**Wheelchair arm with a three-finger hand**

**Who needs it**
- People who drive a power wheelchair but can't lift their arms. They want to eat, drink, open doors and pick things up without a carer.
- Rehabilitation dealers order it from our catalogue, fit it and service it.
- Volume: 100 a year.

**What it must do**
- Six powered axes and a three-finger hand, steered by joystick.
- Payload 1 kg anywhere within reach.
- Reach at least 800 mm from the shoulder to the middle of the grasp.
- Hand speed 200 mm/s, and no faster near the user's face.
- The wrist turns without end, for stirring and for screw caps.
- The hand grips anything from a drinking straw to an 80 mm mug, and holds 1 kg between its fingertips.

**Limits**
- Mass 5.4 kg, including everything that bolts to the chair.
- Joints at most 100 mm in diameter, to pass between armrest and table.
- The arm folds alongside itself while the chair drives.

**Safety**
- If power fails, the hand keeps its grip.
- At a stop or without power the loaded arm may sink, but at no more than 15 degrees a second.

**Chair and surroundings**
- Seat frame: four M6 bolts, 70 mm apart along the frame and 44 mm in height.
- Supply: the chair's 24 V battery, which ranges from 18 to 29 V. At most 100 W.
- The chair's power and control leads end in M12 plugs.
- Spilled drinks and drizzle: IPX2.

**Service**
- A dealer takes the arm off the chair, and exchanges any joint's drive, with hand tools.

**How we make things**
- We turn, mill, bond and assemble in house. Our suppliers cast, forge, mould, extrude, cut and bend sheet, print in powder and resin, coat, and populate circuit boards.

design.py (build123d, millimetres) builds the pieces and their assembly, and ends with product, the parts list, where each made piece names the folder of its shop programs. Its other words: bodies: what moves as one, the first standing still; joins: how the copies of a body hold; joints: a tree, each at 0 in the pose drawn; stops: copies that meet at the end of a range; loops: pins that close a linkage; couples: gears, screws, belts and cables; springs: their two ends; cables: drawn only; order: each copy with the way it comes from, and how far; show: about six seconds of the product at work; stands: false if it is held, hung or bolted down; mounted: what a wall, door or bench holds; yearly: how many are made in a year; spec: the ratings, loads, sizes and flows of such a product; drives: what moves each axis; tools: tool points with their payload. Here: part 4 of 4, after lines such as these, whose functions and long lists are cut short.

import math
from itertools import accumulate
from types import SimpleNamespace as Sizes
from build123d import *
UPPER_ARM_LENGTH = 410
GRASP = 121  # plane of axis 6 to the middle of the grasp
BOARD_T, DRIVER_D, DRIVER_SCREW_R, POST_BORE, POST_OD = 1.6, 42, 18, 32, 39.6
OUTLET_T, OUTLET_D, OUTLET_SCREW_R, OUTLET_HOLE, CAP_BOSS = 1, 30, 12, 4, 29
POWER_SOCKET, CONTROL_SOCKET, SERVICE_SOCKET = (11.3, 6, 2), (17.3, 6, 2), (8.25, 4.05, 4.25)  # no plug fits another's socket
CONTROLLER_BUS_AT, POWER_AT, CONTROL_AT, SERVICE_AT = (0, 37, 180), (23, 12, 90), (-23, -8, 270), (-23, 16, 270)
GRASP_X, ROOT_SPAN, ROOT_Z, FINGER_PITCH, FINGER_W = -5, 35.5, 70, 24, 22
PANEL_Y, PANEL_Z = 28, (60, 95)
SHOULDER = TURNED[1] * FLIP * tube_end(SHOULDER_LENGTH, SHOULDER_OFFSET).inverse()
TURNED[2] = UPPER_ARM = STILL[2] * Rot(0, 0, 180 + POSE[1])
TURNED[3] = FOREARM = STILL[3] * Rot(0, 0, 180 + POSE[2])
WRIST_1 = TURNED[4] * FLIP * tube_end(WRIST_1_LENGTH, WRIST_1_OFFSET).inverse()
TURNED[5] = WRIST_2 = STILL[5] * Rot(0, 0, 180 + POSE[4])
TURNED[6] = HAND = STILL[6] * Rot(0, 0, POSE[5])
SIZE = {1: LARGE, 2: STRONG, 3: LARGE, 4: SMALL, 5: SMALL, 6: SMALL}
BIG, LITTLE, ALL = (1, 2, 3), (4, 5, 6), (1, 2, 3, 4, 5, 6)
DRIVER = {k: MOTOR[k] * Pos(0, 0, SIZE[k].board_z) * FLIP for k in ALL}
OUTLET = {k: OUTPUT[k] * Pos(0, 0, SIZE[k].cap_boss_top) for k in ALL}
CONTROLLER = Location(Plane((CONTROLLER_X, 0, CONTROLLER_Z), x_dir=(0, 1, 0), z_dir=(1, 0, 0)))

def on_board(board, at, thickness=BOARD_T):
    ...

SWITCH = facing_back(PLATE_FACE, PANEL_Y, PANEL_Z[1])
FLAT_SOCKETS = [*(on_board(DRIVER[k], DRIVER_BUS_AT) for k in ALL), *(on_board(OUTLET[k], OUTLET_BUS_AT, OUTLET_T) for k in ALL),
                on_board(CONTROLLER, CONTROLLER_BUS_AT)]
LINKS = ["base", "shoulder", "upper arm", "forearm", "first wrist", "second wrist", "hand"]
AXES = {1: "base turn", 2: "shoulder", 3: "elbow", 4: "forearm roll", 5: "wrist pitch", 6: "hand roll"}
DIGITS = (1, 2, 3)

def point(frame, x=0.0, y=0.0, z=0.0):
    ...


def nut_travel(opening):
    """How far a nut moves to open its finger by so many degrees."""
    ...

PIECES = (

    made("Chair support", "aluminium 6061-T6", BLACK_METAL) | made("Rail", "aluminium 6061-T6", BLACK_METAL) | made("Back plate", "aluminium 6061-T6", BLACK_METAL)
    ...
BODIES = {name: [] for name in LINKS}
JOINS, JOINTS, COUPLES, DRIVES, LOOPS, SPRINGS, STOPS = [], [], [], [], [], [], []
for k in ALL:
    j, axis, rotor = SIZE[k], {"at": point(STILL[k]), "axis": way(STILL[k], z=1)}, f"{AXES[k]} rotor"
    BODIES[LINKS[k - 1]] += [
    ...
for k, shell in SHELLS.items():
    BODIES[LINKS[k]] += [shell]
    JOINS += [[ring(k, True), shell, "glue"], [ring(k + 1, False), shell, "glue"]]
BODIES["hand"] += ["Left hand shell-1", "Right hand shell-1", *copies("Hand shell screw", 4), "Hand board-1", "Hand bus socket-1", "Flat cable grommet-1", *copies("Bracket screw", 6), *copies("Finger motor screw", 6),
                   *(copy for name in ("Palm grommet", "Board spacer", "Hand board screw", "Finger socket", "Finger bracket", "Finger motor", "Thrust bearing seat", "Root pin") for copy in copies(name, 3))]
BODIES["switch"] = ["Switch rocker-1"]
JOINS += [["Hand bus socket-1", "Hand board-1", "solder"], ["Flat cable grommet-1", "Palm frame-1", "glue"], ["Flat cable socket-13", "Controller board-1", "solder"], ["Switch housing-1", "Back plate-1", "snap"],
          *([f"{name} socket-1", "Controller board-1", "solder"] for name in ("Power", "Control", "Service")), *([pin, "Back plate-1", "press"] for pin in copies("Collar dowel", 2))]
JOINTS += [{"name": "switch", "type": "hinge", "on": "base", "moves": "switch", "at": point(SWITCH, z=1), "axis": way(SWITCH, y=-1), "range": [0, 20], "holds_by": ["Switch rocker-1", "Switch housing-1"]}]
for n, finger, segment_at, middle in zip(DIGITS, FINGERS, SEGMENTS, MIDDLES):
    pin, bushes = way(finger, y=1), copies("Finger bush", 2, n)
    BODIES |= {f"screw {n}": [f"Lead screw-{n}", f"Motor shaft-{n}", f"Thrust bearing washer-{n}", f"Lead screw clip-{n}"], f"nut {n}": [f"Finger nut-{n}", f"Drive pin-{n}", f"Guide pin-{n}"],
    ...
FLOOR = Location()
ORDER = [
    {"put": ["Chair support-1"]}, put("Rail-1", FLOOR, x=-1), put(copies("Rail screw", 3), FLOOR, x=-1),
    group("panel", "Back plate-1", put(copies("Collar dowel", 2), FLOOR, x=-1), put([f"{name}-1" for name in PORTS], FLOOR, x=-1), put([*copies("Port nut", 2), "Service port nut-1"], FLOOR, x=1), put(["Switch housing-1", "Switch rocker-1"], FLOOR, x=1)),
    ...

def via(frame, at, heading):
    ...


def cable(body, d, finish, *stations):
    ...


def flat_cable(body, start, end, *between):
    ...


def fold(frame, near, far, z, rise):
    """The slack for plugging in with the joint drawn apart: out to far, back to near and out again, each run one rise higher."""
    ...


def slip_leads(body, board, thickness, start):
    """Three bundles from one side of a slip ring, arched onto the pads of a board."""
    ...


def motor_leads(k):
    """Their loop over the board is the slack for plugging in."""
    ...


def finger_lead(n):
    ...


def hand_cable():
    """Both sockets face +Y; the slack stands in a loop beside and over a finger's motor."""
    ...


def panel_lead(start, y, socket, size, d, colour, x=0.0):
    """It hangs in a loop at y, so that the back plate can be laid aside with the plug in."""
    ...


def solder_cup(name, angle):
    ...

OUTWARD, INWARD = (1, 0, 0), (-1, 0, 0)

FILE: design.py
CABLES = [
    cable("base", 1.4, "red plastic", solder_cup("Power inlet", 45), via(FLOOR, (9, PANEL_Y, 75), (0, 0, 1)), via(SWITCH, (-7, 0, -20), (0, 0, 1))),
    panel_lead(via(SWITCH, (0, 0, -20), (0, 0, -1)), 18, on_board(CONTROLLER, POWER_AT), POWER_SOCKET, 1.4, "red", 1.5),
    panel_lead(solder_cup("Power inlet", 225), 22, on_board(CONTROLLER, POWER_AT), POWER_SOCKET, 1.4, "black", -1.5),
    panel_lead(solder_cup("Control port", 45), -22, on_board(CONTROLLER, CONTROL_AT), CONTROL_SOCKET, 1, "grey"),
    panel_lead(solder_cup("Service port", 45), -18, on_board(CONTROLLER, SERVICE_AT), SERVICE_SOCKET, 1, "grey"),
    flat_cable("base", FLAT_SOCKETS[12], FLAT_SOCKETS[0], *fold(FLOOR, -10, 18, 101, 4)),
    flat_cable("shoulder", FLAT_SOCKETS[6], FLAT_SOCKETS[1], *fold(SHOULDER, 74, 44, 37, 6), via(SHOULDER, (30, 0, 49), INWARD)),
    flat_cable("upper arm", FLAT_SOCKETS[7], FLAT_SOCKETS[2], via(UPPER_ARM, (30, 0, 42), OUTWARD), *fold(UPPER_ARM, 90, 130, 28, 8),
               via(UPPER_ARM, (UPPER_ARM_LENGTH - 30, 0, 44), OUTWARD), via(FLAT_SOCKETS[2], (0, 0.5, 9), (0, -1, 0))),  # it passes over the elbow's board and turns back into its socket
    flat_cable("forearm", FLAT_SOCKETS[8], FLAT_SOCKETS[3], via(FOREARM, (30, 0, 42), OUTWARD), *fold(FOREARM, 70, 105, 27, 8)),
    flat_cable("first wrist", FLAT_SOCKETS[9], FLAT_SOCKETS[4], *fold(WRIST_1, 68, 40, 27, 6), via(WRIST_1, (26, 0, 40), INWARD)),
    flat_cable("second wrist", FLAT_SOCKETS[10], FLAT_SOCKETS[5], *fold(WRIST_2, 8, -14, 35, 3)[:5], via(WRIST_2, (20, 0, 38), OUTWARD)),
    hand_cable(),
    *(lead for k in ALL for lead in motor_leads(k)),
    *(lead for k in ALL for lead in slip_leads(LINKS[k - 1], DRIVER[k], BOARD_T, BOARD_T + 0.4)),
    *(lead for k in ALL for lead in slip_leads(LINKS[k], OUTLET[k], OUTLET_T, SIZE[k].shaft_end + SIZE[k].slip[1] - SIZE[k].cap_boss_top)),
    *(finger_lead(n) for n in DIGITS)]


def grip(angle):
    return {f"finger {n}": nut_travel(angle) for n in DIGITS}


def arm(*angles):
    return dict(zip(AXES.values(), angles))


product = {
    "name": "Wheelchair arm with six axes and a three-finger hand",
    "yearly": 100,
    "pieces": PIECES, "bodies": BODIES, "joins": JOINS, "joints": JOINTS, "couples": COUPLES, "loops": LOOPS, "springs": SPRINGS, "stops": STOPS, "drives": DRIVES,
    "tools": [{"on": "Palm frame-1", "at": point(HAND, GRASP_X, 0, GRASP), "payload_kg": 1}],
    "cables": CABLES,
    "order": ORDER,
    "show": [
        {"move": grip(20), "seconds": 1},
        {"move": arm(-25, -20, 10, 0, 10, 90) | grip(45), "seconds": 1.3},
        {"move": arm(-25, 12, -5, 0, -10, 90) | grip(22), "seconds": 1.1},
        {"move": grip(0), "seconds": 1.1},
        {"move": arm(70, -45, -25, 90, -70, -100), "seconds": 2},
        {"move": arm(0, 0, 0, 0, 0, 0), "seconds": 1.5}],
    "stands": False, "mounted": ["Chair support-1"],
    "spec": {"grams": 5400, "volts": 24, "watts": 100},
}
